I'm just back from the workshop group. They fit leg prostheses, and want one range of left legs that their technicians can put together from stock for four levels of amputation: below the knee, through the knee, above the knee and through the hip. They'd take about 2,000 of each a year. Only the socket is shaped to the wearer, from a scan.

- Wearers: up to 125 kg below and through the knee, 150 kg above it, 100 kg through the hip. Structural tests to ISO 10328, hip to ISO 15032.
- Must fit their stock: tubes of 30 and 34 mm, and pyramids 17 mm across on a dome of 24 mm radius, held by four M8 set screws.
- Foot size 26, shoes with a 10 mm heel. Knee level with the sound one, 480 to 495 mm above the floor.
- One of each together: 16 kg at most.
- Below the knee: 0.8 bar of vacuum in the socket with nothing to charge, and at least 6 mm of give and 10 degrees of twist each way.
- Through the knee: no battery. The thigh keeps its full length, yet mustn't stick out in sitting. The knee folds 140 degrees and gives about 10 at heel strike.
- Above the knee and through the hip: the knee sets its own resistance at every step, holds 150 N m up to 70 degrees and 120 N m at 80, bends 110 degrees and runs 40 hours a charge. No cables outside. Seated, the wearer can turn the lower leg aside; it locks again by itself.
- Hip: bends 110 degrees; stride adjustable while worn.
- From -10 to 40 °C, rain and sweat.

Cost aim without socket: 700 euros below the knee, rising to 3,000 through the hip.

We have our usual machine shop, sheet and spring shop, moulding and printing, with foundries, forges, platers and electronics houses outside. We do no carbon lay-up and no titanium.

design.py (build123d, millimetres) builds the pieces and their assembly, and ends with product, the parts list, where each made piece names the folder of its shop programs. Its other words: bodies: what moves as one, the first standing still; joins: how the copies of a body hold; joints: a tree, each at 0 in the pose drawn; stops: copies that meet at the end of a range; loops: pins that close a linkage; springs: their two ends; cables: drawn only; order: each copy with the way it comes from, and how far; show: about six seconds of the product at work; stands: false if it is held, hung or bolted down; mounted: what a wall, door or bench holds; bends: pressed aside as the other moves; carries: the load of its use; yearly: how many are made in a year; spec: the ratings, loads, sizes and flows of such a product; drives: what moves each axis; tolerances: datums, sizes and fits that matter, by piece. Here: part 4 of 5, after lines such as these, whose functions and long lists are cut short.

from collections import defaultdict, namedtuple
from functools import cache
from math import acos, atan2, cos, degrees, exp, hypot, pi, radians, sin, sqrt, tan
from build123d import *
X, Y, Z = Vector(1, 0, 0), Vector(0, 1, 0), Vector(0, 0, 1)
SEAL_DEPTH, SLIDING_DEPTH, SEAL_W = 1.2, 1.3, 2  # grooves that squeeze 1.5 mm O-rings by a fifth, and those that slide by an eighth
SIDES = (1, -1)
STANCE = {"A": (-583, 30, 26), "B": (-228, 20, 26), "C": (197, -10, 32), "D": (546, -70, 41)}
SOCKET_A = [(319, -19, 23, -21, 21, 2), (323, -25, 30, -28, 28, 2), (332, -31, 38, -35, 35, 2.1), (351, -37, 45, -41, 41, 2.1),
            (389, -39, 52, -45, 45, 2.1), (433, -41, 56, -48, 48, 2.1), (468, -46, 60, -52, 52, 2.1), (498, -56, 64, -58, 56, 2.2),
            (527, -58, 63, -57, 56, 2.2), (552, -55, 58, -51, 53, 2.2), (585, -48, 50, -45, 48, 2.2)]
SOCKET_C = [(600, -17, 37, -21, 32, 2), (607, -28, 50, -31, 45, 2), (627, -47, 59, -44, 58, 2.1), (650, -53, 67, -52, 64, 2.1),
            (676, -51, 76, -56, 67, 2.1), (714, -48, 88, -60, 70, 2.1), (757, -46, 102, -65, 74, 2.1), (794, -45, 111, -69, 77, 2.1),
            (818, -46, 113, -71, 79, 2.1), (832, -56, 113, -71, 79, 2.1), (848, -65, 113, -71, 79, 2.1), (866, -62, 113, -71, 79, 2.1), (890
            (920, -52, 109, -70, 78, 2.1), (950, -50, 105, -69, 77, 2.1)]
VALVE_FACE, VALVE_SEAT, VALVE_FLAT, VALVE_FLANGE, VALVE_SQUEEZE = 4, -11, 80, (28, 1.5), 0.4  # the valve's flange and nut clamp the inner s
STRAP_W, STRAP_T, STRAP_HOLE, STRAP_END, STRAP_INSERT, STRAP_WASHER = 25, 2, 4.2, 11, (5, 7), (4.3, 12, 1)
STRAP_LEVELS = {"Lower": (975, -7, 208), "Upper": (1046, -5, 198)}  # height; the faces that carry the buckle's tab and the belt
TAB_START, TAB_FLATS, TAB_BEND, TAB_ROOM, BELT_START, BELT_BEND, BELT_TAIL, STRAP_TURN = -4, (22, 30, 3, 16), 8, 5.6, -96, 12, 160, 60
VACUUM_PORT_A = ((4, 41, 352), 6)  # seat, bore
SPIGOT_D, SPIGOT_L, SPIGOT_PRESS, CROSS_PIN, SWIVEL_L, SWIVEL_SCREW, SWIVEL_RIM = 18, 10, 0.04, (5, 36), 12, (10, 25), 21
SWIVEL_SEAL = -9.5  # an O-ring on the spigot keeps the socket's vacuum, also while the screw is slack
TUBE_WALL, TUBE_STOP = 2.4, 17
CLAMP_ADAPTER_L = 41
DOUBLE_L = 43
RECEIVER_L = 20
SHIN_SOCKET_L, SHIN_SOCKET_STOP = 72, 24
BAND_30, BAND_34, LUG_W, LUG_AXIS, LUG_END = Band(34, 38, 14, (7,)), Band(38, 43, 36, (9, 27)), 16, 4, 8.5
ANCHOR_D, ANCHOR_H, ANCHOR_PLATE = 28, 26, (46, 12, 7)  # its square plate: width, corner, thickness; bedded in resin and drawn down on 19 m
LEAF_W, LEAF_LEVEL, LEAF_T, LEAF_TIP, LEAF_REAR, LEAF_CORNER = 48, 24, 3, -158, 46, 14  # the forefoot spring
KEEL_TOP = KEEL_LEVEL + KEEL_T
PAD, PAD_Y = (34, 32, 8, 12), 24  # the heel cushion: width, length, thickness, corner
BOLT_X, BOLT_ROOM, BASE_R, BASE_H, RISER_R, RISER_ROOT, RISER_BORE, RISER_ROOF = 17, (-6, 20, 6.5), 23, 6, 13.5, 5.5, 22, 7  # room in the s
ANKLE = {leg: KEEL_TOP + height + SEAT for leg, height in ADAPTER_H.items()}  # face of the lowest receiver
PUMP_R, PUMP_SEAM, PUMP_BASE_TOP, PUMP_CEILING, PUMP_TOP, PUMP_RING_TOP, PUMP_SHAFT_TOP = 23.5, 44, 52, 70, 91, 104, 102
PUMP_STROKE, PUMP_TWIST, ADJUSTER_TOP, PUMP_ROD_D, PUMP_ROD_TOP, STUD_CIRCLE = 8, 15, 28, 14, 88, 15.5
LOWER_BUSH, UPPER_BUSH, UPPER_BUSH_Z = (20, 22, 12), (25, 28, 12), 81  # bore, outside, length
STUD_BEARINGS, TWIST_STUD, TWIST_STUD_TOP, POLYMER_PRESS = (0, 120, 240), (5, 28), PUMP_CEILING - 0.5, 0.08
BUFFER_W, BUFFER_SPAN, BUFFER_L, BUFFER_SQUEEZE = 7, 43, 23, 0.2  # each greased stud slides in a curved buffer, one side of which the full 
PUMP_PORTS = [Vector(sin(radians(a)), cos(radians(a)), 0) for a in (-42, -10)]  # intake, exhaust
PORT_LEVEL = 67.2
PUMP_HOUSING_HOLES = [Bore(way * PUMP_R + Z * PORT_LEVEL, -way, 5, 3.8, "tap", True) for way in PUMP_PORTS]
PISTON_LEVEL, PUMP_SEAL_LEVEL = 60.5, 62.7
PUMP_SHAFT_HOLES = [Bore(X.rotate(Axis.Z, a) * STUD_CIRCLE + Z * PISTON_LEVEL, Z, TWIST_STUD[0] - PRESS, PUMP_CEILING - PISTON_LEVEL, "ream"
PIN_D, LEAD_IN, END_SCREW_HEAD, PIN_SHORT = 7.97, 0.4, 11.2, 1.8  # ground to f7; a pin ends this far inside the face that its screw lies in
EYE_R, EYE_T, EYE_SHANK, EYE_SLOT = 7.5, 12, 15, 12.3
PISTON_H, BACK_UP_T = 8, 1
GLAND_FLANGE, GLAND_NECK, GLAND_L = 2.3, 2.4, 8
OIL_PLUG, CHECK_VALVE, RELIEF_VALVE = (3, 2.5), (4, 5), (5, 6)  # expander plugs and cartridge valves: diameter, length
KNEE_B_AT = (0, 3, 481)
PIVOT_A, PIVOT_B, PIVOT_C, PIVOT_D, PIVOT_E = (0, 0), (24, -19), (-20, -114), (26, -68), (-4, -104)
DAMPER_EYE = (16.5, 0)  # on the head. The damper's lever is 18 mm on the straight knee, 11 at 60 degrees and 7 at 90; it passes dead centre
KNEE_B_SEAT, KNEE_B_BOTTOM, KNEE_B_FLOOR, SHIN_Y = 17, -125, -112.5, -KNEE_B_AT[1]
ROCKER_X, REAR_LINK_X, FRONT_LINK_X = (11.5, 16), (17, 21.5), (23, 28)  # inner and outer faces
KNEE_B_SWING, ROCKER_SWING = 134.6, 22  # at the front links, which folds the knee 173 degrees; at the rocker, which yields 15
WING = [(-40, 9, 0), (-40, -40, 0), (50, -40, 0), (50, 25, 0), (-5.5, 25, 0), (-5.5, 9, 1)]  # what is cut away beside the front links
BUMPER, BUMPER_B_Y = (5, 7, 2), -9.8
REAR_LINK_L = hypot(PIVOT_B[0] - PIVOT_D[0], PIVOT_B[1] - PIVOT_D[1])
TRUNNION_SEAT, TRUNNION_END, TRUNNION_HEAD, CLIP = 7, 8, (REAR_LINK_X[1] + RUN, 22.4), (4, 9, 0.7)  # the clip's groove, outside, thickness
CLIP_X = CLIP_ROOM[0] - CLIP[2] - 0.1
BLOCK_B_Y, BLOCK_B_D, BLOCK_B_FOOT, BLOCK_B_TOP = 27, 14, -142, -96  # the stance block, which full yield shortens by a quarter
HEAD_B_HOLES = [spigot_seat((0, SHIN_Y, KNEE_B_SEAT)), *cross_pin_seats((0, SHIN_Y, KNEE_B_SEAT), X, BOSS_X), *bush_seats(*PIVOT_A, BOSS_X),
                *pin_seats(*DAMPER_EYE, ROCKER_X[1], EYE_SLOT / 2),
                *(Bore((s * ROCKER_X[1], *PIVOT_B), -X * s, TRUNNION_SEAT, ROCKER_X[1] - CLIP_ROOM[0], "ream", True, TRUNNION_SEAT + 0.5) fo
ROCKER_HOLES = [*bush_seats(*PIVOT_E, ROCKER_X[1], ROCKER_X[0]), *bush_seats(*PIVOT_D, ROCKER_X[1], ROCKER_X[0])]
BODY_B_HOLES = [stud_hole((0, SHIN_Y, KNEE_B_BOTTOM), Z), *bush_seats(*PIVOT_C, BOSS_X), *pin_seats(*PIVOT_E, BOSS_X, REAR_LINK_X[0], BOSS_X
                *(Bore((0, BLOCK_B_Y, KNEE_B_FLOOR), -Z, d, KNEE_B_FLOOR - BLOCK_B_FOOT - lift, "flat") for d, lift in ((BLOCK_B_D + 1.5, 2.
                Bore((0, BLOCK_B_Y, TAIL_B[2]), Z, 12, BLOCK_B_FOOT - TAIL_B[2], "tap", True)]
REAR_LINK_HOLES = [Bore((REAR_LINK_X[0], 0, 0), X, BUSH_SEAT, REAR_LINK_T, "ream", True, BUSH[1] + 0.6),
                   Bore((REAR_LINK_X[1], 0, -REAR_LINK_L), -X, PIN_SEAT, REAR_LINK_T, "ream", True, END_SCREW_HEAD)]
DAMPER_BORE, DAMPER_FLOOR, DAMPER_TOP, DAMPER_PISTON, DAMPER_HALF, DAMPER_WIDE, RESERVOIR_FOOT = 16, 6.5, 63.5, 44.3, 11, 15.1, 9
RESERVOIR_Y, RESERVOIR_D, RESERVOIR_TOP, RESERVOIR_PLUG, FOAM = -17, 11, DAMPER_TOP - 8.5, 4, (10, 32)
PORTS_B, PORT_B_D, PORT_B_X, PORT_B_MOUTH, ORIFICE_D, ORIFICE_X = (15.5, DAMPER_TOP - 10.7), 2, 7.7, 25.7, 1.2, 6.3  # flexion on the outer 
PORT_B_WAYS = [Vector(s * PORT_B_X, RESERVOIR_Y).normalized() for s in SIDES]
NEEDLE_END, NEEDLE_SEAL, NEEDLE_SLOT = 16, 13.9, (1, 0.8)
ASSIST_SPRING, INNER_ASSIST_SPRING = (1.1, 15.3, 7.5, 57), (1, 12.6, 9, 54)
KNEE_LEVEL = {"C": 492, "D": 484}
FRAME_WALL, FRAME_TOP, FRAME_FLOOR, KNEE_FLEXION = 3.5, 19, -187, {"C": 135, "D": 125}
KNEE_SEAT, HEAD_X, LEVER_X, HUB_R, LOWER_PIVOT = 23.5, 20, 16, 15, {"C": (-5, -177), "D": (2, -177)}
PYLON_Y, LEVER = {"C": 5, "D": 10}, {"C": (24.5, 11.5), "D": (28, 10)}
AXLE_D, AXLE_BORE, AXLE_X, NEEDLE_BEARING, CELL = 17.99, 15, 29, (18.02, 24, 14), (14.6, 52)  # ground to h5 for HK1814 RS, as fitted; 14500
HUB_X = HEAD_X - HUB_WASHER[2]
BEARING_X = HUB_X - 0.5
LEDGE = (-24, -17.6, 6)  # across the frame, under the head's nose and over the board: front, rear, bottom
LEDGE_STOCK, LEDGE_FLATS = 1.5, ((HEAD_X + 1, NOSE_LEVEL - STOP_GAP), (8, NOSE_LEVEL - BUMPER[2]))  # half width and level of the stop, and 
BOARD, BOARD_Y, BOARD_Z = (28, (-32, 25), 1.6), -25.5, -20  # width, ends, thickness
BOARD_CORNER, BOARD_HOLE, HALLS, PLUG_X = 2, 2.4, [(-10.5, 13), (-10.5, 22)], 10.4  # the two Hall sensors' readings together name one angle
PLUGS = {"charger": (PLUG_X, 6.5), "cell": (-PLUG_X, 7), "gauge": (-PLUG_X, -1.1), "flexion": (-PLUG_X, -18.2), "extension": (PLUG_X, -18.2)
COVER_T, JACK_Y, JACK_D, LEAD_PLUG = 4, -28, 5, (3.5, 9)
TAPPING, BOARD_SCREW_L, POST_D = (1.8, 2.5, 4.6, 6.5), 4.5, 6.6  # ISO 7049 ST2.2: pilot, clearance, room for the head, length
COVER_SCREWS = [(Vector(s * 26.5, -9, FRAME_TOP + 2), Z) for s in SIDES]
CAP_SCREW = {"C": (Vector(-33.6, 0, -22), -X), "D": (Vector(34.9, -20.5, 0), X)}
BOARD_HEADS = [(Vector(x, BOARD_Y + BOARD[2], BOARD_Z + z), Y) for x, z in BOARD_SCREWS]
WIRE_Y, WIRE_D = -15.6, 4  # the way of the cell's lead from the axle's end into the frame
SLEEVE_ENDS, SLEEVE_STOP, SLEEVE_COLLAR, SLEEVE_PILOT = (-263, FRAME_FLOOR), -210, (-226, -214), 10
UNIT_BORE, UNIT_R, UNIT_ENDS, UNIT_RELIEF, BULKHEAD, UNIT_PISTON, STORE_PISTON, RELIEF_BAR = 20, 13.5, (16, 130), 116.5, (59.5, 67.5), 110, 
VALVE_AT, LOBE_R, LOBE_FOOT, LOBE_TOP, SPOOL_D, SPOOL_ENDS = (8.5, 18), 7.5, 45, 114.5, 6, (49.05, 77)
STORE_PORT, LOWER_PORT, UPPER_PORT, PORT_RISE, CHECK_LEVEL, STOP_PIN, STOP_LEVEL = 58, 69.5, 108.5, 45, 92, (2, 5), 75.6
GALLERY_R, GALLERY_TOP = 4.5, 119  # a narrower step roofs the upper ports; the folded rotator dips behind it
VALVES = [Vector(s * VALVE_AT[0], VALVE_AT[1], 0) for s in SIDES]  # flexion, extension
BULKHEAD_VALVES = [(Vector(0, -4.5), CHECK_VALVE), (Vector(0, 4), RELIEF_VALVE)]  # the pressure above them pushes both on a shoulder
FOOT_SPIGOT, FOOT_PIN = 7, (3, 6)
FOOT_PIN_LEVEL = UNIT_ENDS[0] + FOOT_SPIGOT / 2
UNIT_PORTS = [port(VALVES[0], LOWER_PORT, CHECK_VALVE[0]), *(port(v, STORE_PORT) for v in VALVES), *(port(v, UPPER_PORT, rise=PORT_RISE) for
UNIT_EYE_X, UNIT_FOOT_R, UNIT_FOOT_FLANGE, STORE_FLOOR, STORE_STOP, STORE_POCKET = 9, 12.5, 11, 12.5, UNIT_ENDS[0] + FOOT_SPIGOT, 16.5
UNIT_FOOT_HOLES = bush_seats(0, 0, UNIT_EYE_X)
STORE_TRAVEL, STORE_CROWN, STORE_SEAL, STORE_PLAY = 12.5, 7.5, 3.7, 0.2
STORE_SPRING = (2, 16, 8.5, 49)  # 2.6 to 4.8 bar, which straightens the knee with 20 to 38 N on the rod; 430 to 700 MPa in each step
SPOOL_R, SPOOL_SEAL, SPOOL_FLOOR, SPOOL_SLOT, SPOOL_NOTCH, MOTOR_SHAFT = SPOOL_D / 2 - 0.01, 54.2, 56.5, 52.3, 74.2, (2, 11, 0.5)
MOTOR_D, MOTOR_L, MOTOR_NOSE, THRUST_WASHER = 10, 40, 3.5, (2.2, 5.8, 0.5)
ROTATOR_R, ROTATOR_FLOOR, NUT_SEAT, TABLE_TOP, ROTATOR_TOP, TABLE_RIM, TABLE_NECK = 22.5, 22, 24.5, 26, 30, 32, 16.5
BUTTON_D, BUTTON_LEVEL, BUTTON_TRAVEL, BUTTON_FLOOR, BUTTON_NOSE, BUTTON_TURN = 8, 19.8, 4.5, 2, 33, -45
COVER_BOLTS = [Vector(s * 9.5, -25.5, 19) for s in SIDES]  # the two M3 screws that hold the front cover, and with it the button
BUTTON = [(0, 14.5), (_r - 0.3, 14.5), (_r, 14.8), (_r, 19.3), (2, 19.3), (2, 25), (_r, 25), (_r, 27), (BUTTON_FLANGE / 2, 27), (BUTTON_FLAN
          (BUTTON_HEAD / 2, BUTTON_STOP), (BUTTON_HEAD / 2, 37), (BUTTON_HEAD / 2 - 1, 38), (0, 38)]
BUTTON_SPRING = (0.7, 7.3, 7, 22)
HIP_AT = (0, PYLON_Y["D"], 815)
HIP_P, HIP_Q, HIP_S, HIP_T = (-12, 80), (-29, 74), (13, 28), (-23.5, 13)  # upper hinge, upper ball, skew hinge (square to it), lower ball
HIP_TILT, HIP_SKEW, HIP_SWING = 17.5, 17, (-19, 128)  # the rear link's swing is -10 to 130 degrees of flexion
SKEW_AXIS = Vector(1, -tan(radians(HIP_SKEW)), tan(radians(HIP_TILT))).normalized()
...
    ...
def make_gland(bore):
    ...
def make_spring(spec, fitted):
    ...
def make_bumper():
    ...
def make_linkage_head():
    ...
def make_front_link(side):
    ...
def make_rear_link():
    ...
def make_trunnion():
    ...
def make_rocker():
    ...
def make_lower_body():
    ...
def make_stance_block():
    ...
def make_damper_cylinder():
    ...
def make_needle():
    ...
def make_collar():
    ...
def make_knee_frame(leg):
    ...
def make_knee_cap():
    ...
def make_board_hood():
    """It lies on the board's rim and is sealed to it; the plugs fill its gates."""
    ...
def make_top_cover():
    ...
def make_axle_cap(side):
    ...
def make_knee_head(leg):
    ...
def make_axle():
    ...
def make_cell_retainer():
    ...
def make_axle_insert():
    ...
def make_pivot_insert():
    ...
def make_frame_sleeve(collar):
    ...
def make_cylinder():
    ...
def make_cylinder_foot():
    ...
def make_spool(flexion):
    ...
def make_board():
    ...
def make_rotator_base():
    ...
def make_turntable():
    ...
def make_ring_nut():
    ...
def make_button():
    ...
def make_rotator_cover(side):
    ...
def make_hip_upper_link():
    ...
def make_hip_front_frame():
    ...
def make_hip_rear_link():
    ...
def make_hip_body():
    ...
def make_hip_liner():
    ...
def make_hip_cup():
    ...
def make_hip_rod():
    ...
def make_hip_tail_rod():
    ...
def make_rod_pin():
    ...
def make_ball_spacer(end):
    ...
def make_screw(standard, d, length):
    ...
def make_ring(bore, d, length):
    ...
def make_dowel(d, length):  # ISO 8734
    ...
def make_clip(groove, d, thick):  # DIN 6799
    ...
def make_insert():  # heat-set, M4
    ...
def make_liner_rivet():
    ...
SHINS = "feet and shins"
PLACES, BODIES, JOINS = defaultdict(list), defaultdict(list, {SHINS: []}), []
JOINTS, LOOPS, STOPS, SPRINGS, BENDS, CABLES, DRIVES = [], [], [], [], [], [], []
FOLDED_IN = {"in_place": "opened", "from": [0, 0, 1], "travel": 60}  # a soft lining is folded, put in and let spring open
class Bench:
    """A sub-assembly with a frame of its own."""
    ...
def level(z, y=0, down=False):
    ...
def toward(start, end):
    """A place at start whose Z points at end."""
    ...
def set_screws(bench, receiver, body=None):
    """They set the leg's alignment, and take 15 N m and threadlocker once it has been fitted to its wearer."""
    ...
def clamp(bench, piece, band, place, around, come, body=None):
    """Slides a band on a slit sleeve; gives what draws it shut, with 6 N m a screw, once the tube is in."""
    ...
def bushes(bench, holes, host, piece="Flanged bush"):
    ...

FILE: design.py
def pyramid(bench, host, place):
    """The cross pin lies along the place's X."""
    bench.put("Pyramid", place, press=host)
    bench.put("Cross pin", place * aim((-CROSS_PIN[1] / 2, 0, -SPIGOT_L / 2), X), Plane(place).x_dir, 48, press=host)


def end_screws(bench, pins, middle, axis, half, body):
    for s, pin_ in zip(SIDES, pins):
        bench.screw("End screw", middle + axis * s * half, axis * s, 12, body, glue=pin_)


def pivot(bench, piece, middle, axis, seats, body):
    half = PIN_L[piece] / 2
    pin_ = bench.put(piece, aim(middle - axis * half, axis), axis, 2 * half + 8, body, press=seats)
    end_screws(bench, [pin_] * 2, middle, axis, half + PIN_SHORT, body)


def seal(bench, piece, z, body=None):
    return bench.put(piece, level(z), body=body, step={"in_place": "opened"})  # a closed ring, stretched or folded into its groove


def back_up_rings(bench, z):
    for s in SIDES:
        seal(bench, "Back-up ring", z + (s * (SEAL_W + BACK_UP_T) - BACK_UP_T) / 2)


def foot(leg, on):
    bench = on.aside(f"foot {leg}")
    adapter = bench.put({"A": "Short riser", "D": "Foot block"}.get(leg, "Riser"), level(KEEL_TOP))
    bench.put("Keel", come=-Z)
    leaf = bench.put("Forefoot spring", come=-Z)
    for s in SIDES:
        bench.screw("Foot bolt", (s * BOLT_X, 0, LEAF_LEVEL), -Z, 28, glue=adapter)  # class 12.9 at 15 N m, so that the flange stays shut at toe-off
    bench.put("Heel cushion", level(LEAF_LEVEL - PAD[2]), -Z, 10, glue=leaf)
    on.fit(bench, -Z)
    set_screws(on, level(ANKLE[leg]))
    shell = on.put("Pale foot shell" if leg == "A" else "Foot shell", step={"in_place": "opened", "from": [0, 0, -1], "travel": 60}, snap=leaf)  # pulled on toe first
    on.put("Pale sole" if leg == "A" else "Sole", come=-Z, glue=shell)


def anchored(bench, piece, place, z, y=0, swivel="Socket pyramid"):
    """A socket with its anchor, and the pyramid or receiver that is turned to line up the leg and then locked."""
    shell = bench.put(piece, place)
    bench.put("Socket anchor", level(z, y), Z, 400, glue=shell)
    if swivel == "Socket pyramid":
        plug = bench.aside(f"pyramid of {piece}", level(z, y, down=True))
        adapter = plug.put(swivel)
        seal(plug, "Socket seal", SWIVEL_SEAL)
        bench.fit(plug, -Z, 45)
    else:
        adapter = bench.put(swivel, level(z - RECEIVER_L, y), -Z, 45)
    bench.screw("Anchor screw", (0, y, z + ANCHOR_H), Z, 400, glue=adapter)
    return shell


def piston_rod(bench, leg, cylinder, bore, level_, rod_piece):
    """Piston, rod, gland and eye, built aside; the gland stays with the cylinder."""
    size, top = {DAMPER_BORE: ("Damper", DAMPER_TOP), UNIT_BORE: ("Knee", UNIT_ENDS[1])}[bore]
    name = body = f"rod {leg}"
    rod_ = bench.aside(name, body=body)
    shaft = rod_.put(rod_piece, level(level_ + PISTON_H))
    rod_.put(f"{size} piston", level(level_), -Z, glue=shaft)
    seal(rod_, f"{size} piston seal", level_ + PISTON_H / 2)
    if bore == UNIT_BORE:
        back_up_rings(rod_, level_ + PISTON_H / 2)
    bench.fit(rod_, Z, 70)
    guide = bench.aside(name + " gland")
    guide.put(f"{size} gland", level(top), glue=cylinder)
    seal(guide, f"{size} rod seal", top - 1 - SEAL_W / 2)
    seal(guide, f"{size} gland seal", top - GLAND_NECK / 2)
    bench.fit(guide, Z, 80)
    end = bench.aside(name + " eye", level(level_ + PISTON_H + ROD_L[leg] + EYE_SHANK), body)
    eye = end.put("Rod eye", glue=shaft)
    end.put("Rod eye bush", aim((-EYE_T / 2, 0, 0), X), X, 15, press=eye)
    bench.fit(end, Z, 30)


def leg_a(on):
    shell = anchored(on, "Socket A", Location(), SOCKET_A[0][0])
    back = seen("A", Y)
    fitting = seen("A", VACUUM_PORT_A[0]) + back * 3
    on.put("Socket fitting", aim(fitting, back), back, 12, glue=shell)
    adapter = on.put("Tube adapter", level(ADAPTER_A, down=True), -Z)
    set_screws(on, level(ADAPTER_A, down=True))
    tube = on.put("Tube A", level(TUBES["Tube A"][1]), -Z, 45, glue=adapter)

    pump = on.aside("pump", level(PUMP_LEVEL), SHINS)
    plunger = pump.aside("pump shaft", body="socket A")
    shaft = plunger.put("Pump shaft")
    studs = [plunger.put("Twist stud", Pos(hole.at.X, hole.at.Y, TWIST_STUD_TOP - TWIST_STUD[1]), -Z, 12, press=shaft) for hole in PUMP_SHAFT_HOLES]
    seal(plunger, "Pump piston seal", PUMP_SEAL_LEVEL)
    pump.fit(plunger)
    barrel = pump.aside("pump housing")
    housing = barrel.put("Pump housing")
    barrel.put("Pump shaft seal", level(UPPER_BUSH_Z - 1.25))
    barrel.put("Pump upper bush", level(UPPER_BUSH_Z), press=housing)
    for hole, piece in zip(PUMP_HOUSING_HOLES, ("Intake valve", "Exhaust valve")):
        barrel.screw(piece, hole.at, -hole.along, 8, glue=housing)
    pump.fit(barrel, Z, 65)
    pump.put("Pump ring", glue=housing)
    socket = pump.put("Pump socket", level(PUMP_SHAFT_TOP), body="socket A", glue=shaft)  # tightened while the studs stand in a fixture
    lower = pump.aside("pump base")
    base = lower.put("Pump base", glue=housing)
    lower.put("Pump lower bush", level(PUMP_BASE_TOP - LOWER_BUSH[2]), press=base)
    for bearing, stud in zip(STUD_BEARINGS, studs):
        BENDS.append([lower.put("Twist buffer", Rot(0, 0, bearing) * level(PUMP_BASE_TOP - BUFFER_L), press=base), stud])
    lower.screw("Pump adjuster", (0, 0, ADJUSTER_TOP - 12), -Z, 35)
    rod_ = lower.put("Pump rod", level(ADJUSTER_TOP), travel=40)
    pump.fit(lower, -Z, 60)
    JOINS.append([socket, tube, "glue"])
    on.fit(pump, -Z)
    on.body = SHINS
    foot("A", on)

    pump.joint("pump", "turn-slide", SHINS, "socket A", (0, 0, PUMP_CEILING), -Z, range={"slide": [0, PUMP_STROKE], "turn": [-PUMP_TWIST, PUMP_TWIST]}, holds_by="load")
    STOPS.append({"joint": "pump.slide", "at": 0, "between": [shaft, housing]})
    pump.spring(rod_, (SHINS, (0, 0, ADJUSTER_TOP)), ("socket A", (0, 0, PUMP_ROD_TOP)))
    port = PUMP_PORTS[0]
    on.cable(4, "clear", (SHINS, port * (PUMP_R + 9) + Z * (PUMP_LEVEL + PORT_LEVEL), port), (SHINS, back * 46 + Z * 195, Z),
             ("socket A", back * 64 + Z * 325, Z), ("socket A", fitting + back * 7, -back))


REAR_LINKS = ("outer rear link B", "inner rear link B")


def knee_b(on):
    knee = on.aside("knee B", Pos(KNEE_B_AT), SHINS)
    body = knee.put("Lower body")
    bushes(knee, BODY_B_HOLES, body)
    knee.screw("Preload screw", (0, BLOCK_B_Y, BLOCK_B_FOOT - 10), -Z, glue=body)  # weak threadlocker keeps its setting
    block = knee.put("Stance block", level(BLOCK_B_FOOT, BLOCK_B_Y))
    rock = knee.aside("rocker B", body="rocker B")
    rocker = rock.put("Rocker")
    bushes(rock, ROCKER_HOLES[:2], rocker)
    for hole in ROCKER_HOLES[2:]:
        rock.put("Stub bush", aim(hole.at, hole.along), -hole.along, 6, press=rocker)
    knee.fit(rock, Z, 60)

    damper = knee.aside("damper B", toward(PIVOT_E, DAMPER_EYE), "damper B")
    cylinder = damper.put("Damper cylinder")
    damper.put("Eye bush", aim((-10, 0, 0), X), X, 25, press=cylinder)
    damper.put("Reservoir foam", level((sum(PORTS_B) - FOAM[1]) / 2, RESERVOIR_Y), -Z, 55)
    damper.put("Reservoir plug", level(RESERVOIR_FOOT, RESERVOIR_Y), -Z, 10, press=cylinder)
    for s, way, z in zip(SIDES, PORT_B_WAYS, PORTS_B):
        damper.put("Check valve", aim((0, -DAMPER_BORE / 2 - 1, z), -Y), Y, 30, press=cylinder)  # opens toward the chamber
        damper.put("Gallery plug", aim((0, DAMPER_HALF - 0.2, z), -Y), Y, 6, press=cylinder)
        damper.put("Oil plug", aim(way * (PORT_B_MOUTH - 1) + Z * z, -way), way, 6, press=cylinder)
        needle = damper.aside(f"needle at {z}", aim((0, RESERVOIR_Y, z), X * s))
        needle.put("Needle valve")  # set with the knee bent; its seal keeps it from turning
        seal(needle, "Needle seal", NEEDLE_SEAL)
        damper.fit(needle, X * s, 14)
    springs = [damper.put(piece, level(DAMPER_FLOOR), travel=70) for piece in ("Assist spring", "Inner assist spring")]
    piston_rod(damper, "B", cylinder, DAMPER_BORE, DAMPER_PISTON, "Damper rod")
    knee.fit(damper, yz(DAMPER_EYE) - yz(PIVOT_E), 60)
    pivot(knee, "Middle pin", yz(PIVOT_E), X, body, SHINS)

    top = knee.aside("head B", body="socket B")
    head = top.put("Linkage head")
    bushes(top, HEAD_B_HOLES, head)
    pyramid(top, head, level(KNEE_B_SEAT, SHIN_Y))
    bumpers = [top.put("Bumper", Pos(s * sum(FRONT_LINK_X) / 2, BUMPER_B_Y, WING[0][1] - BUMPER[2]), -Z, 8, glue=head) for s in SIDES]
    knee.fit(top, Z, 40)
    pivot(knee, "Short pin", yz(DAMPER_EYE), X, head, "socket B")
    for s, name in zip(SIDES, REAR_LINKS):
        stub = knee.put("Stub pin", aim(yz(PIVOT_D, s * ROCKER_X[0]), X * s), X * s, 12, name)
        link = knee.aside(name, toward(PIVOT_D, PIVOT_B) * level(REAR_LINK_L) * Rot(0, 0, 90 - 90 * s), name)
        bushes(link, REAR_LINK_HOLES, link.put("Rear link", press=stub))
        knee.fit(link, X * s, 10)
        knee.screw("End screw", yz(PIVOT_D, s * REAR_LINK_X[1]), X * s, 12, name, glue=stub)
        trunnion = knee.put("Trunnion", aim(yz(PIVOT_B), X * s), X * s, 22, "socket B", press=head)
        knee.put("E-clip", Location(Plane(origin=yz(PIVOT_B, s * CLIP_X), x_dir=Y, z_dir=X * s)), Y, 16, "socket B", snap=trunnion)
    pins = [knee.put("Long pin", aim(yz(p, -PIN_L["Long pin"] / 2), X), X, 60, "front links B") for p in (PIVOT_A, PIVOT_C)]
    links = [knee.put(piece, come=X * s, travel=12, body="front links B", press=pins) for piece, s in (("Outer front link", 1), ("Inner front link", -1))]
    for point, pin_ in zip((PIVOT_A, PIVOT_C), pins):
        end_screws(knee, [pin_] * 2, yz(point), X, FRONT_LINK_X[1], "front links B")
    socket = knee.put("Shin socket", level(KNEE_B_BOTTOM, SHIN_Y, down=True), -Z, glue=body)
    end = KNEE_B_BOTTOM - SHIN_SOCKET_L
    knee.put("Blue collar", level(end - 2, SHIN_Y), -Z, 50, glue=socket)
    tighten = clamp(knee, "Clamp band", BAND_30, level(end, SHIN_Y), socket, -Z, SHINS)
    on.fit(knee, -Z)

    knee.joint("knee B", "hinge", "front links B", "socket B", yz(PIVOT_A), -X, range=[0, KNEE_B_SWING], after={"stance yield B": 0}, holds_by="load")  # the wearer bends it, against the damper and the assist spring
    knee.joint("lower front pivot B", "hinge", SHINS, "front links B", yz(PIVOT_C), -X)
    for name in REAR_LINKS:
        knee.joint(f"pivot of {name}", "hinge", "socket B", name, yz(PIVOT_B), X)
    knee.joint("stance yield B", "hinge", SHINS, "rocker B", yz(PIVOT_E), -X, range=[0, ROCKER_SWING], after={"knee B": 0}, holds_by="load")  # heel strike moves it, against the stance block
    knee.joint("damper pivot B", "hinge", SHINS, "damper B", yz(PIVOT_E), X)
    damper.joint("damper stroke B", "slide", "damper B", "rod B", (0, 0, DAMPER_TOP), Z)
    LOOPS.extend({"between": pair, "at": knee.at(yz(p)), "axis": knee.way(X)}
                 for pair, p in (*(([name, "rocker B"], PIVOT_D) for name in REAR_LINKS), (["rod B", "socket B"], DAMPER_EYE)))
    STOPS.extend([{"joint": "knee B", "at": 0, "between": [bumpers[0], links[0]]}, {"joint": "stance yield B", "at": 0, "between": [rocker, body]}])
    for spring in springs:
        damper.spring(spring, ("damper B", (0, 0, DAMPER_FLOOR)), ("rod B", (0, 0, DAMPER_PISTON)))
    knee.spring(block, (SHINS, (0, BLOCK_B_Y, BLOCK_B_FOOT)), ("rocker B", (0, BLOCK_B_Y, BLOCK_B_TOP)))
    return socket, tighten


def leg_b(on):
    shell = anchored(on, "Frame B", Location(), ANCHOR_B, swivel="Socket receiver")
    on.put("Inner socket B", step=FOLDED_IN, snap=shell)
    socket, tighten = knee_b(on)
    set_screws(on, level(ANCHOR_B - RECEIVER_L))
    on.body = SHINS
    tube = on.put("Tube B", level(TUBES["Tube B"][1]), -Z, 55, clamp=socket)
    tighten(on, Pos(KNEE_B_AT))
    on.put("Tube adapter", level(ANKLE["B"]), -Z, 40, glue=tube)
    foot("B", on)


def rotator(leg, on, thigh):
    below, pin_body = f"knee head {leg}", f"button {leg}"
    bench = on.aside(f"rotator {leg}", level(ROTATOR_LEVEL[leg], PYLON_Y[leg]) * Rot(0, 0, BUTTON_TURN), below)
    base = bench.put("Rotator base", Rot(0, 0, -BUTTON_TURN))
    spring = bench.put("Button spring", aim((0, BUTTON_FLOOR, BUTTON_LEVEL), -Y), -Y)
    button = bench.put("Rotator button", aim((0, 0, BUTTON_LEVEL), -Y), -Y, 12, pin_body)
    table = bench.put("Turntable", Rot(0, 0, -BUTTON_TURN), body=thigh)
    bench.put("Ring nut", glue=base)
    front = bench.put("Rotator front cover", come=-Y)
    for at in COVER_BOLTS:
        bench.screw("Cover screw", at, -Y, 22, glue=base)
    bench.put("Rotator rear cover", come=Y, glue=base)
    on.fit(bench, -Z)
    bench.joint(f"rotator {leg}", "hinge", below, thigh, (0, 0, TABLE_TOP), Z, after={f"rotator button {leg}": BUTTON_TRAVEL}, holds_by=[button, table])
    bench.joint(f"rotator button {leg}", "slide", below, pin_body, (0, -ROTATOR_R, BUTTON_LEVEL), Y, range=[0, BUTTON_TRAVEL])
    STOPS.extend({"joint": f"rotator button {leg}", "at": at, "between": [button, stop]} for at, stop in ((0, front), (BUTTON_TRAVEL, base)))
    bench.spring(spring, (below, (0, BUTTON_FLOOR, BUTTON_LEVEL)), (pin_body, (0, -BUTTON[0][1], BUTTON_LEVEL)))


def hydraulic_unit(leg, knee):
    body, store = f"cylinder {leg}", f"accumulator {leg}"
    unit = knee.aside(f"hydraulic unit {leg}", toward(LOWER_PIVOT[leg], LEVER[leg]), body)
    cylinder = unit.put("Cylinder")
    # The accumulator refills the lower chamber through the first; the second opens the other way, and lets the knee yield before anything breaks
    for piece, (at, (_, length)) in zip(("Check valve", "Relief valve"), BULKHEAD_VALVES):
        unit.put(piece, Pos(at) * level(BULKHEAD[1] - length), Z, 72, press=cylinder)
    unit.put("Check valve", Pos(VALVES[0]) * level(CHECK_LEVEL), press=cylinder)  # opens upward: from the flexion valve into the upper chamber
    for hole in UNIT_PORTS:
        sunk = 2.3 + hole.d * hole.along.Z
        unit.put("Oil plug" if hole.d == OIL_PLUG[0] else "Gallery plug", aim(hole.at + hole.along * sunk, hole.along), -hole.along, 7, press=cylinder)
    unit.put("Gallery plug", Pos(VALVES[0]) * level(GALLERY_TOP - OIL_PLUG[1]), travel=8, press=cylinder)
    unit.screw("Fill valve", VALVES[1] + Z * GALLERY_TOP, Z, 8, glue=cylinder)
    for valve, job in zip(VALVES, ("flexion", "extension")):
        name, out = f"{job} valve {leg}", valve.normalized()
        servo = unit.aside(name, Pos(valve) * Rot(0, 0, degrees(atan2(valve.Y, valve.X))), name)  # the spool's holes lie square to the ports
        motor = servo.put("Valve motor", level(LOBE_FOOT), body=body, glue=cylinder)
        shaft = servo.put("Valve motor shaft", level(LOBE_FOOT - 4), None)
        servo.put("Thrust washer", level(LOBE_FOOT + MOTOR_NOSE), travel=8, body=body)
        spool_ = servo.put("Flexion spool" if job == "flexion" else "Valve spool", travel=8, glue=shaft)
        seal(servo, "Spool seal", SPOOL_SEAL)
        unit.fit(servo, -Z, 34)
        stop = unit.put("Stop pin", aim(valve + out * (SPOOL_D / 2 - 1) + Z * STOP_LEVEL, out), out, 8, press=cylinder)
        servo.joint(name, "hinge", body, name, (0, 0, LOBE_FOOT), Z, range=[0, 90])  # shut up to 40 degrees, wide open at 90
        STOPS.extend({"joint": name, "at": at, "between": [spool_, stop]} for at in (0, 90))
        DRIVES.append({"joint": name, "by": [motor, shaft], "rated": 0.035, "peak": 0.05, "speed": 900})
    floating = unit.aside(store, body=store)
    disc_ = floating.put("Accumulator piston", level(STORE_PISTON))
    seal(floating, "Knee piston seal", STORE_PISTON + STORE_SEAL)
    back_up_rings(floating, STORE_PISTON + STORE_SEAL)
    unit.fit(floating, -Z, 45)
    spring = unit.put("Accumulator spring", level(STORE_FLOOR), -Z, 45)
    end = unit.aside(f"cylinder foot {leg}")
    cap = end.put("Cylinder foot", glue=cylinder)
    bushes(end, UNIT_FOOT_HOLES, cap)
    unit.fit(end, -Z, 30)
    for s in SIDES:
        unit.put("Foot pin", aim((s * STORE_POCKET / 2, 0, FOOT_PIN_LEVEL), X * s), X * s, 10, press=cylinder)
    piston_rod(unit, leg, cylinder, UNIT_BORE, UNIT_PISTON, f"Piston rod {leg}")
    knee.fit(unit, Vector(0, 0.1, 1), 210)

    unit.joint(f"cylinder pivot {leg}", "hinge", SHINS, body, (0, 0, 0), X)
    unit.joint(f"piston stroke {leg}", "slide", body, f"rod {leg}", (0, 0, UNIT_ENDS[1]), Z)
    travel = [-STORE_TRAVEL, BULKHEAD[0] - STORE_PISTON - STORE_CROWN]
    unit.joint(store, "slide", body, store, (0, 0, STORE_PISTON), Z, range=travel, holds_by="load")  # the oil that the rod displaces moves it
    STOPS.extend({"joint": store, "at": at, "between": [disc_, stop]} for at, stop in zip(travel, (cap, cylinder)))
    unit.spring(spring, (body, (0, 0, STORE_FLOOR)), (store, (0, 0, STORE_PISTON)))
    return unit

def electronic_knee(leg, on):
    thigh = f"knee head {leg}"
    knee = on.aside(f"knee {leg}", level(KNEE_LEVEL[leg]), SHINS)
    frame = knee.put(f"Knee frame {leg}")
    sleeve_ = knee.put(f"Frame sleeve {leg}", come=-Z, travel=80, press=frame)  # this and the inserts are pressed in with retaining compound
    tighten = clamp(knee, "Knee clamp", BAND_34, level(SLEEVE_ENDS[0] + 0.5), sleeve_, -Z, SHINS)
    inserts = [knee.put("Axle insert", aim((0, 0, 0), X * s), X * s, 16, press=frame) for s in SIDES]
    seats = [knee.put("Pivot insert", aim(yz(LOWER_PIVOT[leg]), X * s), X * s, 22, press=frame) for s in SIDES]
    bumpers = [knee.put("Bumper", Pos(s * (BUMPER[1] + 0.4) / 2, sum(LEDGE[:2]) / 2, LEDGE_FLATS[1][1]) * Rot(0, 0, 90), glue=frame) for s in SIDES]
    # All five leads are plugged into the board on the bench. As it goes in, the charging socket is drawn up through the ledge, and the
    # leads of cell and gauges out through the side wall and the sleeve, where each ends in a plug that a finger reaches.
    card = knee.aside(f"board {leg}", Location(Plane(origin=(0, BOARD_Y, BOARD_Z), x_dir=-X, z_dir=Y)))
    board = card.put("Board")
    card.put("Vibrator", Pos(0, 6, -3), -Z, 8, glue=board)
    card.put("Board hood", level(BOARD[2]), travel=8, glue=board)
    knee.fit(card, path=[knee.move(0, 12, 0), knee.move(0, 0, 75)])
    for at, out in BOARD_HEADS:
        knee.screw("Board screw", at, out, 10)
    unit = hydraulic_unit(leg, knee)
    pivot(knee, "Long pin", yz(LOWER_PIVOT[leg]), X, seats, SHINS)
    top = knee.aside(thigh, body=thigh)
    head = top.put(f"Knee head {leg}")
    for s in SIDES:
        top.put("Needle bearing", aim((s * BEARING_X, 0, 0), -X * s), X * s, 18, press=head)
        top.put("Hub washer", aim((s * HUB_X, 0, 0), X * s), X * s, 6)
    top.put("Angle magnet", come=Vector(0, -1, -1), travel=10, glue=head)
    pyramid(top, head, level(KNEE_SEAT, PYLON_Y[leg]))
    knee.fit(top, Z, 50)
    axle = knee.put("Knee axle", aim((0, 0, 0), X), X, 70, press=inserts)
    knee.put("Cell", aim((-CELL[1] / 2, 0, 0), X), X, 70)
    for s in SIDES:
        knee.put("Cell retainer", aim((s * CELL[1] / 2, 0, 0), X * s), X * s, 10, press=axle)
    cell_plug = Vector(AXLE_X + LEAD_PLUG[0] / 2, -4, 0)
    knee.put("Lead plug", aim(cell_plug, -Y), X, 10, glue=inserts[0])  # on a pad of foam tape, as is the one in the tube
    pivot(knee, "Short pin", yz(LEVER[leg]), X, head, thigh)
    if leg == "C":
        knee.put("Knee cap", step=FOLDED_IN)  # spread, and pushed on
    else:
        knee.put("Inner axle cap", Rot(0, 180, 0), -X, 8, glue=frame)
        knee.put("Outer axle cap", come=X, travel=8)
    cover = knee.put("Black top cover" if leg == "C" else "Top cover", come=Vector(0, -1, 0.1), travel=40)
    for at, out in [CAP_SCREW[leg], *COVER_SCREWS]:
        knee.screw("Tapping screw", at, out, 10)
    jack = knee.put("Charging socket", level(FRAME_TOP + COVER_T - 8, JACK_Y), travel=12, glue=cover)
    knee.put("Charging cover", level(FRAME_TOP + COVER_T, JACK_Y), travel=8, press=jack)
    on.fit(knee, -Z)
    set_screws(on, level(ROTATOR_LEVEL[leg], PYLON_Y[leg]), thigh)

    on.body = SHINS
    piece = f"Sensor tube {leg}"
    pylon = on.aside(piece.lower())
    tube = pylon.put(piece, level(TUBES[piece][1]), clamp=sleeve_)
    gauge = SLEEVE_ENDS[0] - 25
    pylon.put("Strain gauge", level(KNEE_LEVEL[leg] + gauge), Z, 90, glue=tube)
    tube_plug = Vector(0, TUBE_WALL + LEAD_PLUG[0] / 2 - TUBES[piece][0] / 2, gauge + 36)
    pylon.put("Lead plug", level(KNEE_LEVEL[leg]) * Pos(tube_plug), Z, 50, glue=tube)
    pylon.put(f"Ankle adapter {leg}", level(ANKLE[leg]), -Z, 45, glue=tube)
    on.fit(pylon, -Z, 60)
    tighten(on, level(KNEE_LEVEL[leg]))
    foot(leg, on)

    knee.joint(f"knee {leg}", "hinge", SHINS, thigh, (0, 0, 0), -X, range=[0, KNEE_FLEXION[leg]], after={f"rotator {leg}": 0, **({"hip": 0} if leg == "D" else {})},
               holds_by="load")  # shut-in oil holds it; the wearer bends it as the valves allow
    LOOPS.append({"between": [f"rod {leg}", thigh], "at": knee.at(yz(LEVER[leg])), "axis": knee.way(X)})
    STOPS.append({"joint": f"knee {leg}", "at": 0, "between": [bumpers[0], head]})
    face, lead = BOARD_Y + BOARD[2] + 1.5, "black rubber"
    plugs = {name: Vector(-x / PLUG_X * (BOARD[0] / 2 - 0.5), face, BOARD_Z + y) for name, (x, y) in PLUGS.items()}
    knee.cable(1.2, "red plastic", (SHINS, (CELL[1] / 2, 1.8, 0), X), (SHINS, cell_plug, -Y))
    knee.cable(1.2, "red plastic", (SHINS, cell_plug - Y * LEAD_PLUG[1], -Y), (SHINS, (27, WIRE_Y - 0.4, 0), -X), (SHINS, (21.5, WIRE_Y - 1, -0.5), -X - Y * 0.4),
               (SHINS, (18.3, -20.5, -7.5), -Z - Y * 0.4), (SHINS, plugs["cell"], -X))
    knee.cable(1.4, "red plastic", (SHINS, (0, JACK_Y, FRAME_TOP + COVER_T - 8), -Z), (SHINS, (-2, JACK_Y, 5.4), -X - Z * 0.7), (SHINS, (-13, -27.4, 0), -X - Z * 0.8),
               (SHINS, (-18.5, -24, -8.5), Y * 0.4 - Z), (SHINS, plugs["charger"], X))
    knee.cable(2, lead, (SHINS, (0, -13, gauge + 20), Z), (SHINS, tube_plug, Z))
    knee.cable(2, lead, (SHINS, tube_plug + Z * LEAD_PLUG[1], Z), (SHINS, (0, -0.5, -243), -Z), (SHINS, (0, -0.5, -275), -Z), (SHINS, (0, 12, -275), Z), (SHINS, (0, 12, -225), Z),
               (SHINS, (0, -12, FRAME_FLOOR - 6), Z), (SHINS, (6.5, -16, -177), Z + X * 0.5), (SHINS, (13.3, -13, -163), Z + (X + Y) * 0.4),
               (SHINS, (16.3, -5, -140), Z), (SHINS, (16.5, -3, -100), Z), (SHINS, (17.5, -10, -62), Z), (SHINS, (19.5, -19, -28), Z), (SHINS, plugs["gauge"], -X))
    for valve, job, s in zip(VALVES, ("flexion", "extension"), SIDES):
        end = (toward(LOWER_PIVOT[leg], LEVER[leg]) * Pos(valve + Z * (LOBE_FOOT - MOTOR_L))).position
        knee.cable(1.6, lead, (unit.body, end, -Z), (SHINS, end + Vector(s * 4.5, -1.5, -6), X * s - Y * 0.3), (SHINS, (s * 17.5, LOWER_PIVOT[leg][0] + 15, -168), Z), (SHINS, (s * 18.5, 6, -145), Z), (SHINS, (s * 20, 6, -100), Z),
                   (SHINS, (s * 20.5, -6, -60), Z), (SHINS, (s * 18, -18.5, -41), Z - Y * 0.6), (SHINS, plugs[job], -X * s))


def leg_c(on):
    lift = level(SOCKET_C_LIFT)
    seat = SOCKET_C[0][0] + SOCKET_C_LIFT
    shell = anchored(on, "Frame C", lift, seat, PYLON_Y["C"])
    on.put("Inner socket C", lift, step=FOLDED_IN, snap=shell)
    valve, out = lift * Location(VALVE_PLANE.offset(VALVE_FACE)), VALVE_PLANE.z_dir
    on.put("Suction valve", valve, step={"path": [on.move(out * -45), on.move(Z * 320)]})
    on.put("Valve nut", valve, out, 15)
    on.put("Double adapter", level(THIGH_LEVEL["C"], PYLON_Y["C"]), -Z)
    set_screws(on, level(THIGH_LEVEL["C"] + DOUBLE_L, PYLON_Y["C"], down=True))
    rotator("C", on, "socket C")
    set_screws(on, level(THIGH_LEVEL["C"], PYLON_Y["C"]))
    electronic_knee("C", on)


def hip_hydraulics(bench, body):
    for s in SIDES:
        x = s * HIP_VALVE_X
        bench.put("Check valve", Pos(in_body(x, HIP_GALLERY_Y, HIP_CHECK_LEVEL)), Z, 50, press=body)  # the outer one opens upward, the inner one downward
        bench.put("Gallery plug", Pos(in_body(x, HIP_GALLERY_Y, HIP_PLUG_LEVEL - OIL_PLUG[1])), press=body)
        bench.put("Oil plug", aim(in_body(x, HIP_VALVE_FACE + 1, HIP_PORTS[1]), -HIP_BACK), HIP_BACK, 8, press=body)
        needle = bench.aside(f"hip needle at {x}", aim(in_body(x, HIP_VALVE_FACE - DAMPER_WIDE, HIP_PORTS[0]), HIP_BACK))
        needle.put("Needle valve")
        seal(needle, "Needle seal", NEEDLE_SEAL)
        bench.fit(needle, HIP_BACK, 16)
    bench.put("Oil plug", aim(HIP_STORE_MOUTH - HIP_OUT * 5.5, -HIP_OUT), HIP_OUT, 9, press=body)
    bench.put("Hip relief valve", Pos(in_body(*HIP_RELIEF, HIP_CHECK_LEVEL)), Z, 50, press=body)  # opens upward
    bench.put("Gallery plug", Pos(in_body(*HIP_RELIEF, HIP_DECK - OIL_PLUG[1])), press=body)
    for mouth in HIP_RELIEF_MOUTHS:
        bench.put("Oil plug", aim(mouth, HIP_OUT), -HIP_OUT, 8, press=body)
    store = bench.aside("hip store", Pos(in_body(0, HIP_STORE[1], HIP_PLUG_LEVEL - RESERVOIR_PLUG)))
    plug = store.put("Hip store plug", press=body)
    store.put("Hip foam", level(-HIP_FOAM[1]), -Z, glue=plug)
    bench.fit(store, Z, 50)
    bench.put("Hip liner", come=-Z, travel=50, glue=body)
    plunger = bench.aside("hip piston", body="hip piston")
    rod_ = plunger.put("Hip rod")
    plunger.put("Damper piston", level(HIP_PISTON), -Z, glue=rod_)
    plunger.put("Hip tail rod", come=-Z, glue=rod_)
    seal(plunger, "Damper piston seal", HIP_PISTON + PISTON_H / 2)
    bench.fit(plunger, -Z, 85)
    spring = bench.put("Hip spring", level(HIP_FLOOR), -Z, 55)
    end = bench.aside("hip cup")
    end.put("Hip cup", glue=body)
    seal(end, "Damper rod seal", (HIP_FLOOR + HIP_CUP_END) / 2)
    seal(end, "Hip cup seal", HIP_CUP_THREAD.end - GLAND_NECK / 2)
    bench.fit(end, -Z, 60)
    guide = bench.aside("hip gland", level(HIP_DECK))
    guide.put("Damper gland", glue=body)
    seal(guide, "Damper rod seal", -1 - SEAL_W / 2)
    seal(guide, "Damper gland seal", -GLAND_NECK / 2)
    bench.fit(guide, Z, 45)
    bench.joint("hip damper", "slide", "thigh D", "hip piston", (0, 0, HIP_DECK), Z)
    bench.spring(spring, ("thigh D", (0, 0, HIP_FLOOR)), ("hip piston", (0, 0, HIP_PISTON)))


def ball_joint(bench, point, lug, ball_body):
    bench.put("Ball joint ring", aim(yz(point), X), X, 15, press=lug)
    bench.put("Ball joint ball", aim(yz(point), X), None, body=ball_body)


def hip(on, plate):
    bench, front = on.aside("hip", Pos(HIP_AT), "thigh D"), "hip front frame"
    body = bench.put("Hip body")
    ball_joint(bench, HIP_T, body, front)
    hip_hydraulics(bench, body)
    tighten = clamp(bench, "Hip clamp band", HIP_BAND, level(HIP_END + 0.5), body, -Z, "thigh D")
    back = bench.aside("hip rear link", body="hip rear link")
    rear = back.put("Hip rear link")
    bushes(back, HIP_REAR_HOLES, rear, "Hip bush")
    bench.fit(back, path=[bench.move(HIP_BACK * 6), bench.move(SKEW.y_dir * 30)])
    pivot(bench, "Hip pin", SKEW.origin, SKEW_AXIS, body, "thigh D")
    finger = bench.put("Rod pin", aim(Z * HIP_S[1], SKEW_AXIS), SKEW_AXIS, 40, "hip rod pin")
    for s in SIDES:
        bench.put("Small E-clip", Location(Plane(origin=Z * HIP_S[1] + SKEW_AXIS * s * PIN_CLIP_X, x_dir=-HIP_BACK, z_dir=SKEW_AXIS * s)), -HIP_BACK, 14, "hip rod pin", snap=finger)
    top = bench.aside("hip upper link", body="socket D")
    upper = top.put("Hip upper link")
    bushes(top, UPPER_LINK_HOLES, upper, "Hip bush")
    ball_joint(top, HIP_Q, upper, front)
    for y in MOUNT_SCREWS:
        top.put("Dowel sleeve", Location(MOUNT) * Pos(0, y, -MOUNT_SLEEVE_SEAT), MOUNT_NORMAL, 10, glue=upper)
    bench.fit(top, Z, 40)
    pivot(bench, "Middle pin", yz(HIP_P), X, rear, "hip rear link")

    line = toward(HIP_T, HIP_Q)
    for end, (z, (inner, _)) in U_ENDS.items():
        for s in SIDES:
            bench.put(f"{end} ball spacer", line * aim((s * BALL_JOINT[2] / 2, 0, z), X * s), X * s, 12, front)
    for s in SIDES:
        BENDS.append([bench.put("Ball buffer", aim(yz(HIP_Q, s * BALL_LUG_X), X * s), X * s, 12, front), upper])
    frame = bench.put("Hip front frame", line, -Y, 30, front)
    for end, (z, (_, outer)) in U_ENDS.items():
        bench.put(f"{end} ball pin", line * aim((-outer, 0, z), X), X, 2 * outer + 5, front, press=frame)
    on.fit(bench, -MOUNT_NORMAL, 60)

    bench.joint("hip", "hinge", "hip rear link", "socket D", yz(HIP_P), X, range=list(HIP_SWING), after={"rotator D": 0, "knee D": 0},
                holds_by="load")  # free: the wearer swings it, and the leg hangs from it
    bench.joint("hip skew hinge", "hinge", "thigh D", "hip rear link", SKEW.origin, -SKEW_AXIS)
    bench.joint("hip front ball", "ball", "thigh D", front, yz(HIP_T), X)
    LOOPS.append({"between": [front, "socket D"], "type": "ball", "at": bench.at(yz(HIP_Q)), "axis": bench.way(X)})
    bench.joint("hip rod pin", "slide", "hip piston", "hip rod pin", Z * HIP_S[1], SKEW_AXIS)
    LOOPS.append({"between": ["hip rear link", "hip rod pin"], "type": "slot", "at": bench.at(Z * HIP_S[1]), "axis": bench.way(SKEW_AXIS), "along": bench.way(HIP_BACK)})
    STOPS.append({"joint": "hip", "at": HIP_SWING[0], "between": [rear, plate]})
    return body, tighten, upper


def leg_d(on):
    shell = on.put("Pelvic socket")
    mount = Pos(HIP_AT) * Location(MOUNT.offset(MOUNT_WALL - HIP_PLATE[2]))
    on.put("Hip anchor", mount, step={"path": [on.move(MOUNT_NORMAL * 50), on.move(Z * 200)]}, glue=shell)
    plate = on.put("Hip plate", Pos(HIP_AT) * Location(MOUNT), -MOUNT_NORMAL, 60, glue=shell)
    socket, tighten, upper = hip(on, plate)
    for hole in HIP_ANCHOR_HOLES:
        on.put("Hip screw", mount * Pos(hole.at), MOUNT_NORMAL, 35, glue=upper)
    on.put("Seat pad", mount * level(HIP_PLATE[2]), MOUNT_NORMAL, 40, glue=shell)
    for at, out in strap_screws():
        on.screw("Strap insert", at, out, 10, press=shell)  # melted in
    for name, (z, front, rear) in STRAP_LEVELS.items():
        end = on.aside(f"{name.lower()} buckle")
        buckle = end.put("Buckle", Location(buckle_plane(name)))
        end.put("Buckle tab", Pos(TAB_START, front, z), step={"in_place": "tied"}, sew=buckle)
        on.fit(end, Y, 15)
        on.put(f"{name} strap", Pos(BELT_START, rear, z), step={"in_place": "threaded"})
    for at, out in strap_screws():
        on.screw("Strap washer", at + out * STRAP_T, out, 10)
        on.screw("Strap screw", at + out * (STRAP_T + STRAP_WASHER[2]), out, 12)
    liner = on.put("Pelvic liner", step=FOLDED_IN, glue=shell)
    on.screw("Liner rivet", RIVET_PLANE.origin, RIVET_PLANE.z_dir, 14, press=[shell, liner])

    on.body = "thigh D"
    tube = on.put("Thigh tube", level(TUBES["Thigh tube"][1], PYLON_Y["D"]), -Z, 40, clamp=socket)
    tighten(on, Pos(HIP_AT))
    end = on.aside("thigh clamp", level(THIGH_LEVEL["D"], PYLON_Y["D"]))
    adapter = end.put("Clamp adapter", clamp=tube)
    tighten = clamp(end, "Black clamp band", BAND_30, level(CLAMP_ADAPTER_L - BAND_30.height), adapter, Z, "thigh D")
    on.fit(end, -Z)
    tighten(on, level(THIGH_LEVEL["D"], PYLON_Y["D"]))
    rotator("D", on, "thigh D")
    set_screws(on, level(THIGH_LEVEL["D"], PYLON_Y["D"]))
    electronic_knee("D", on)


LEGS = {leg: Bench(f"leg {leg}", Pos(x, y, 0) * Rot(0, 0, -angle), f"socket {leg}") for leg, (x, y, angle) in STANCE.items()}
for leg, build in zip("ABCD", (leg_a, leg_b, leg_c, leg_d)):
    build(LEGS[leg])

if __name__ == "__main__":
    assembly = Compound(children=[
        *[place * make_foot_shell() for place in PLACES["Foot shell"]],  # Foot shell
        *[place * make_foot_shell() for place in PLACES["Pale foot shell"]],  # Pale foot shell
        *[place * make_sole() for place in PLACES["Sole"]],  # Sole
        *[place * make_sole() for place in PLACES["Pale sole"]],  # Pale sole
        *[place * make_forefoot_spring() for place in PLACES["Forefoot spring"]],  # Forefoot spring
        *[place * make_keel() for place in PLACES["Keel"]],  # Keel
        *[place * make_heel_cushion() for place in PLACES["Heel cushion"]],  # Heel cushion
        *[place * make_foot_adapter("D") for place in PLACES["Foot block"]],  # Foot block
        *[place * make_foot_adapter("B") for place in PLACES["Riser"]],  # Riser
        *[place * make_foot_adapter("A") for place in PLACES["Short riser"]],  # Short riser
        *[place * make_pyramid() for place in PLACES["Pyramid"]],  # Pyramid
        *[place * make_pyramid(True) for place in PLACES["Socket pyramid"]],  # Socket pyramid
        *[place * make_tube_adapter() for place in PLACES["Tube adapter"]],  # Tube adapter
        *[place * make_clamp_adapter() for place in PLACES["Clamp adapter"]],  # Clamp adapter
        *[place * make_ankle_adapter_c() for place in PLACES["Ankle adapter C"]],  # Ankle adapter C
        *[place * make_ankle_adapter_d() for place in PLACES["Ankle adapter D"]],  # Ankle adapter D
        *[place * make_double_adapter() for place in PLACES["Double adapter"]],  # Double adapter
        *[place * make_socket_receiver() for place in PLACES["Socket receiver"]],  # Socket receiver
        *[place * make_pump_socket() for place in PLACES["Pump socket"]],  # Pump socket
        *[place * make_shin_socket() for place in PLACES["Shin socket"]],  # Shin socket
        *[place * make_band(BAND_30) for place in PLACES["Clamp band"]],  # Clamp band
        *[place * make_band(HIP_BAND) for place in PLACES["Hip clamp band"]],  # Hip clamp band
        *[place * make_band(BAND_30) for place in PLACES["Black clamp band"]],  # Black clamp band
        *[place * make_band(BAND_34) for place in PLACES["Knee clamp"]],  # Knee clamp
        *[place * make_tube("Tube A") for place in PLACES["Tube A"]],  # Tube A
        *[place * make_tube("Tube B") for place in PLACES["Tube B"]],  # Tube B
        *[place * make_tube("Sensor tube C") for place in PLACES["Sensor tube C"]],  # Sensor tube C
        *[place * make_tube("Sensor tube D") for place in PLACES["Sensor tube D"]],  # Sensor tube D
        *[place * make_tube("Thigh tube") for place in PLACES["Thigh tube"]],  # Thigh tube
        *[place * make_socket_anchor() for place in PLACES["Socket anchor"]],  # Socket anchor
        *[place * make_socket_a() for place in PLACES["Socket A"]],  # Socket A
        *[place * make_frame_b() for place in PLACES["Frame B"]],  # Frame B
        *[place * make_inner_socket("B") for place in PLACES["Inner socket B"]],  # Inner socket B
        *[place * make_frame_c() for place in PLACES["Frame C"]],  # Frame C
        *[place * make_inner_socket("C") for place in PLACES["Inner socket C"]],  # Inner socket C
        *[place * make_pelvic_socket() for place in PLACES["Pelvic socket"]],  # Pelvic socket
        *[place * make_pelvic_liner() for place in PLACES["Pelvic liner"]],  # Pelvic liner
        *[place * make_seat_pad() for place in PLACES["Seat pad"]],  # Seat pad
        *[place * make_hip_plate() for place in PLACES["Hip plate"]],  # Hip plate
        *[place * make_hip_anchor() for place in PLACES["Hip anchor"]],  # Hip anchor
        *[place * make_mount_sleeve() for place in PLACES["Dowel sleeve"]],  # Dowel sleeve
        *[place * make_strap() for place in PLACES["Buckle tab"]],  # Buckle tab
        *[place * make_strap("Lower") for place in PLACES["Lower strap"]],  # Lower strap
        *[place * make_strap("Upper") for place in PLACES["Upper strap"]],  # Upper strap
        *[place * make_pump_base() for place in PLACES["Pump base"]],  # Pump base
        *[place * make_pump_housing() for place in PLACES["Pump housing"]],  # Pump housing
        *[place * make_pump_ring() for place in PLACES["Pump ring"]],  # Pump ring
        *[place * make_pump_shaft() for place in PLACES["Pump shaft"]],  # Pump shaft
        *[place * make_pump_rod() for place in PLACES["Pump rod"]],  # Pump rod
        *[place * make_twist_buffer() for place in PLACES["Twist buffer"]],  # Twist buffer
        *[place * make_pin("Long pin") for place in PLACES["Long pin"]],  # Long pin
        *[place * make_pin("Middle pin") for place in PLACES["Middle pin"]],  # Middle pin
        *[place * make_pin("Short pin") for place in PLACES["Short pin"]],  # Short pin
        *[place * make_pin("Hip pin") for place in PLACES["Hip pin"]],  # Hip pin
        *[place * make_stub_pin() for place in PLACES["Stub pin"]],  # Stub pin
        *[place * make_trunnion() for place in PLACES["Trunnion"]],  # Trunnion
        *[place * make_rod("B", DAMPER_BORE) for place in PLACES["Damper rod"]],  # Damper rod
        *[place * make_rod("C", UNIT_BORE) for place in PLACES["Piston rod C"]],  # Piston rod C
        *[place * make_rod("D", UNIT_BORE) for place in PLACES["Piston rod D"]],  # Piston rod D
        *[place * make_rod_eye() for place in PLACES["Rod eye"]],  # Rod eye
        *[place * make_piston(DAMPER_BORE) for place in PLACES["Damper piston"]],  # Damper piston
        *[place * make_piston(UNIT_BORE) for place in PLACES["Knee piston"]],  # Knee piston
        *[place * make_accumulator_piston() for place in PLACES["Accumulator piston"]],  # Accumulator piston
        *[place * make_gland(DAMPER_BORE) for place in PLACES["Damper gland"]],  # Damper gland
        *[place * make_gland(UNIT_BORE) for place in PLACES["Knee gland"]],  # Knee gland
        *[place * make_spring(ASSIST_SPRING, DAMPER_PISTON - DAMPER_FLOOR) for place in PLACES["Assist spring"]],  # Assist spring
        *[place * make_spring(INNER_ASSIST_SPRING, DAMPER_PISTON - DAMPER_FLOOR) for place in PLACES["Inner assist spring"]],  # Inner assist spring
        *[place * make_spring(STORE_SPRING, STORE_PISTON - STORE_FLOOR) for place in PLACES["Accumulator spring"]],  # Accumulator spring
        *[place * make_spring(BUTTON_SPRING, BUTTON_FLOOR + BUTTON[0][1]) for place in PLACES["Button spring"]],  # Button spring
        *[place * make_bumper() for place in PLACES["Bumper"]],  # Bumper
        *[place * make_linkage_head() for place in PLACES["Linkage head"]],  # Linkage head
        *[place * make_front_link(1) for place in PLACES["Outer front link"]],  # Outer front link
        *[place * make_front_link(-1) for place in PLACES["Inner front link"]],  # Inner front link
        *[place * make_rear_link() for place in PLACES["Rear link"]],  # Rear link
        *[place * make_rocker() for place in PLACES["Rocker"]],  # Rocker
        *[place * make_lower_body() for place in PLACES["Lower body"]],  # Lower body
        *[place * make_stance_block() for place in PLACES["Stance block"]],  # Stance block
        *[place * make_damper_cylinder() for place in PLACES["Damper cylinder"]],  # Damper cylinder
        *[place * make_needle() for place in PLACES["Needle valve"]],  # Needle valve
        *[place * make_collar() for place in PLACES["Blue collar"]],  # Blue collar
        *[place * make_knee_frame("C") for place in PLACES["Knee frame C"]],  # Knee frame C
        *[place * make_knee_frame("D") for place in PLACES["Knee frame D"]],  # Knee frame D
        *[place * make_knee_cap() for place in PLACES["Knee cap"]],  # Knee cap
        *[place * make_top_cover() for place in PLACES["Top cover"]],  # Top cover
        *[place * make_top_cover() for place in PLACES["Black top cover"]],  # Black top cover
        *[place * make_axle_cap(1) for place in PLACES["Outer axle cap"]],  # Outer axle cap
        *[place * make_axle_cap(-1) for place in PLACES["Inner axle cap"]],  # Inner axle cap
        *[place * make_knee_head("C") for place in PLACES["Knee head C"]],  # Knee head C
        *[place * make_knee_head("D") for place in PLACES["Knee head D"]],  # Knee head D
        *[place * make_axle() for place in PLACES["Knee axle"]],  # Knee axle
        *[place * make_cell_retainer() for place in PLACES["Cell retainer"]],  # Cell retainer
        *[place * make_axle_insert() for place in PLACES["Axle insert"]],  # Axle insert
        *[place * make_pivot_insert() for place in PLACES["Pivot insert"]],  # Pivot insert
        *[place * make_frame_sleeve(False) for place in PLACES["Frame sleeve C"]],  # Frame sleeve C
        *[place * make_frame_sleeve(True) for place in PLACES["Frame sleeve D"]],  # Frame sleeve D
        *[place * make_cylinder() for place in PLACES["Cylinder"]],  # Cylinder
        *[place * make_cylinder_foot() for place in PLACES["Cylinder foot"]],  # Cylinder foot
        *[place * make_spool(False) for place in PLACES["Valve spool"]],  # Valve spool
        *[place * make_spool(True) for place in PLACES["Flexion spool"]],  # Flexion spool
        *[place * make_board() for place in PLACES["Board"]],  # Board
        *[place * make_board_hood() for place in PLACES["Board hood"]],  # Board hood
        *[place * make_rotator_base() for place in PLACES["Rotator base"]],  # Rotator base
        *[place * make_turntable() for place in PLACES["Turntable"]],  # Turntable
        *[place * make_ring_nut() for place in PLACES["Ring nut"]],  # Ring nut
        *[place * make_button() for place in PLACES["Rotator button"]],  # Rotator button
        *[place * make_rotator_cover(-1) for place in PLACES["Rotator front cover"]],  # Rotator front cover
        *[place * make_rotator_cover(1) for place in PLACES["Rotator rear cover"]],  # Rotator rear cover
        *[place * make_hip_upper_link() for place in PLACES["Hip upper link"]],  # Hip upper link
        *[place * make_hip_rear_link() for place in PLACES["Hip rear link"]],  # Hip rear link
        *[place * make_hip_front_frame() for place in PLACES["Hip front frame"]],  # Hip front frame
        *[place * make_hip_body() for place in PLACES["Hip body"]],  # Hip body
        *[place * make_hip_liner() for place in PLACES["Hip liner"]],  # Hip liner
        *[place * make_hip_cup() for place in PLACES["Hip cup"]],  # Hip cup
        *[place * make_hip_rod() for place in PLACES["Hip rod"]],  # Hip rod
        *[place * make_hip_tail_rod() for place in PLACES["Hip tail rod"]],  # Hip tail rod
        *[place * make_rod_pin() for place in PLACES["Rod pin"]],  # Rod pin
        *[place * make_spring(HIP_SPRING, HIP_PISTON - HIP_FLOOR) for place in PLACES["Hip spring"]],  # Hip spring
        *[place * make_ball_spacer("Upper") for place in PLACES["Upper ball spacer"]],  # Upper ball spacer
        *[place * make_ball_spacer("Lower") for place in PLACES["Lower ball spacer"]],  # Lower ball spacer
        *[place * make_screw("ISO4026", 8, 14) for place in PLACES["Set screw"]],  # Set screw
        *[place * make_screw("ISO4762", 5, 16) for place in PLACES["Clamp screw"]],  # Clamp screw
        *[place * make_screw("ISO10642", 5, 8) for place in PLACES["End screw"]],  # End screw
        *[place * make_screw("ISO4762", 6, 20) for place in PLACES["Foot bolt"]],  # Foot bolt
        *[place * make_screw("ISO10642", *HIP_SCREW) for place in PLACES["Hip screw"]],  # Hip screw
        *[place * make_screw("ISO10642", *SWIVEL_SCREW) for place in PLACES["Anchor screw"]],  # Anchor screw
        *[place * make_screw("ISO4762", 3, 12) for place in PLACES["Cover screw"]],  # Cover screw
        *[place * make_screw("ISO7380", 4, 8) for place in PLACES["Strap screw"]],  # Strap screw
        *[place * make_screw("ISO4026", 16, 12) for place in PLACES["Pump adjuster"]],  # Pump adjuster
        *[place * make_screw("ISO4026", 12, 10) for place in PLACES["Preload screw"]],  # Preload screw
        *[place * make_screw("TAPPING", 2.2, 6.5) for place in PLACES["Tapping screw"]],  # Tapping screw
        *[place * make_screw("TAPPING", 2.2, BOARD_SCREW_L) for place in PLACES["Board screw"]],  # Board screw
        *[place * make_clip(*CLIP) for place in PLACES["E-clip"]],  # E-clip
        *[place * make_clip(*PIN_CLIP) for place in PLACES["Small E-clip"]],  # Small E-clip

        *[place * make_insert() for place in PLACES["Strap insert"]],  # Strap insert
        *[place * make_ring(*STRAP_WASHER) for place in PLACES["Strap washer"]],  # Strap washer
        *[place * make_liner_rivet() for place in PLACES["Liner rivet"]],  # Liner rivet
        *[place * make_dowel(*TWIST_STUD) for place in PLACES["Twist stud"]],  # Twist stud
        *[place * make_dowel(BALL_JOINT[0], 2 * U_NARROW[1]) for place in PLACES["Upper ball pin"]],  # Upper ball pin
        *[place * make_dowel(BALL_JOINT[0], 2 * U_WIDE[1]) for place in PLACES["Lower ball pin"]],  # Lower ball pin
        *[place * make_dowel(*CROSS_PIN) for place in PLACES["Cross pin"]],  # Cross pin
        *[place * make_dowel(*FOOT_PIN) for place in PLACES["Foot pin"]],  # Foot pin
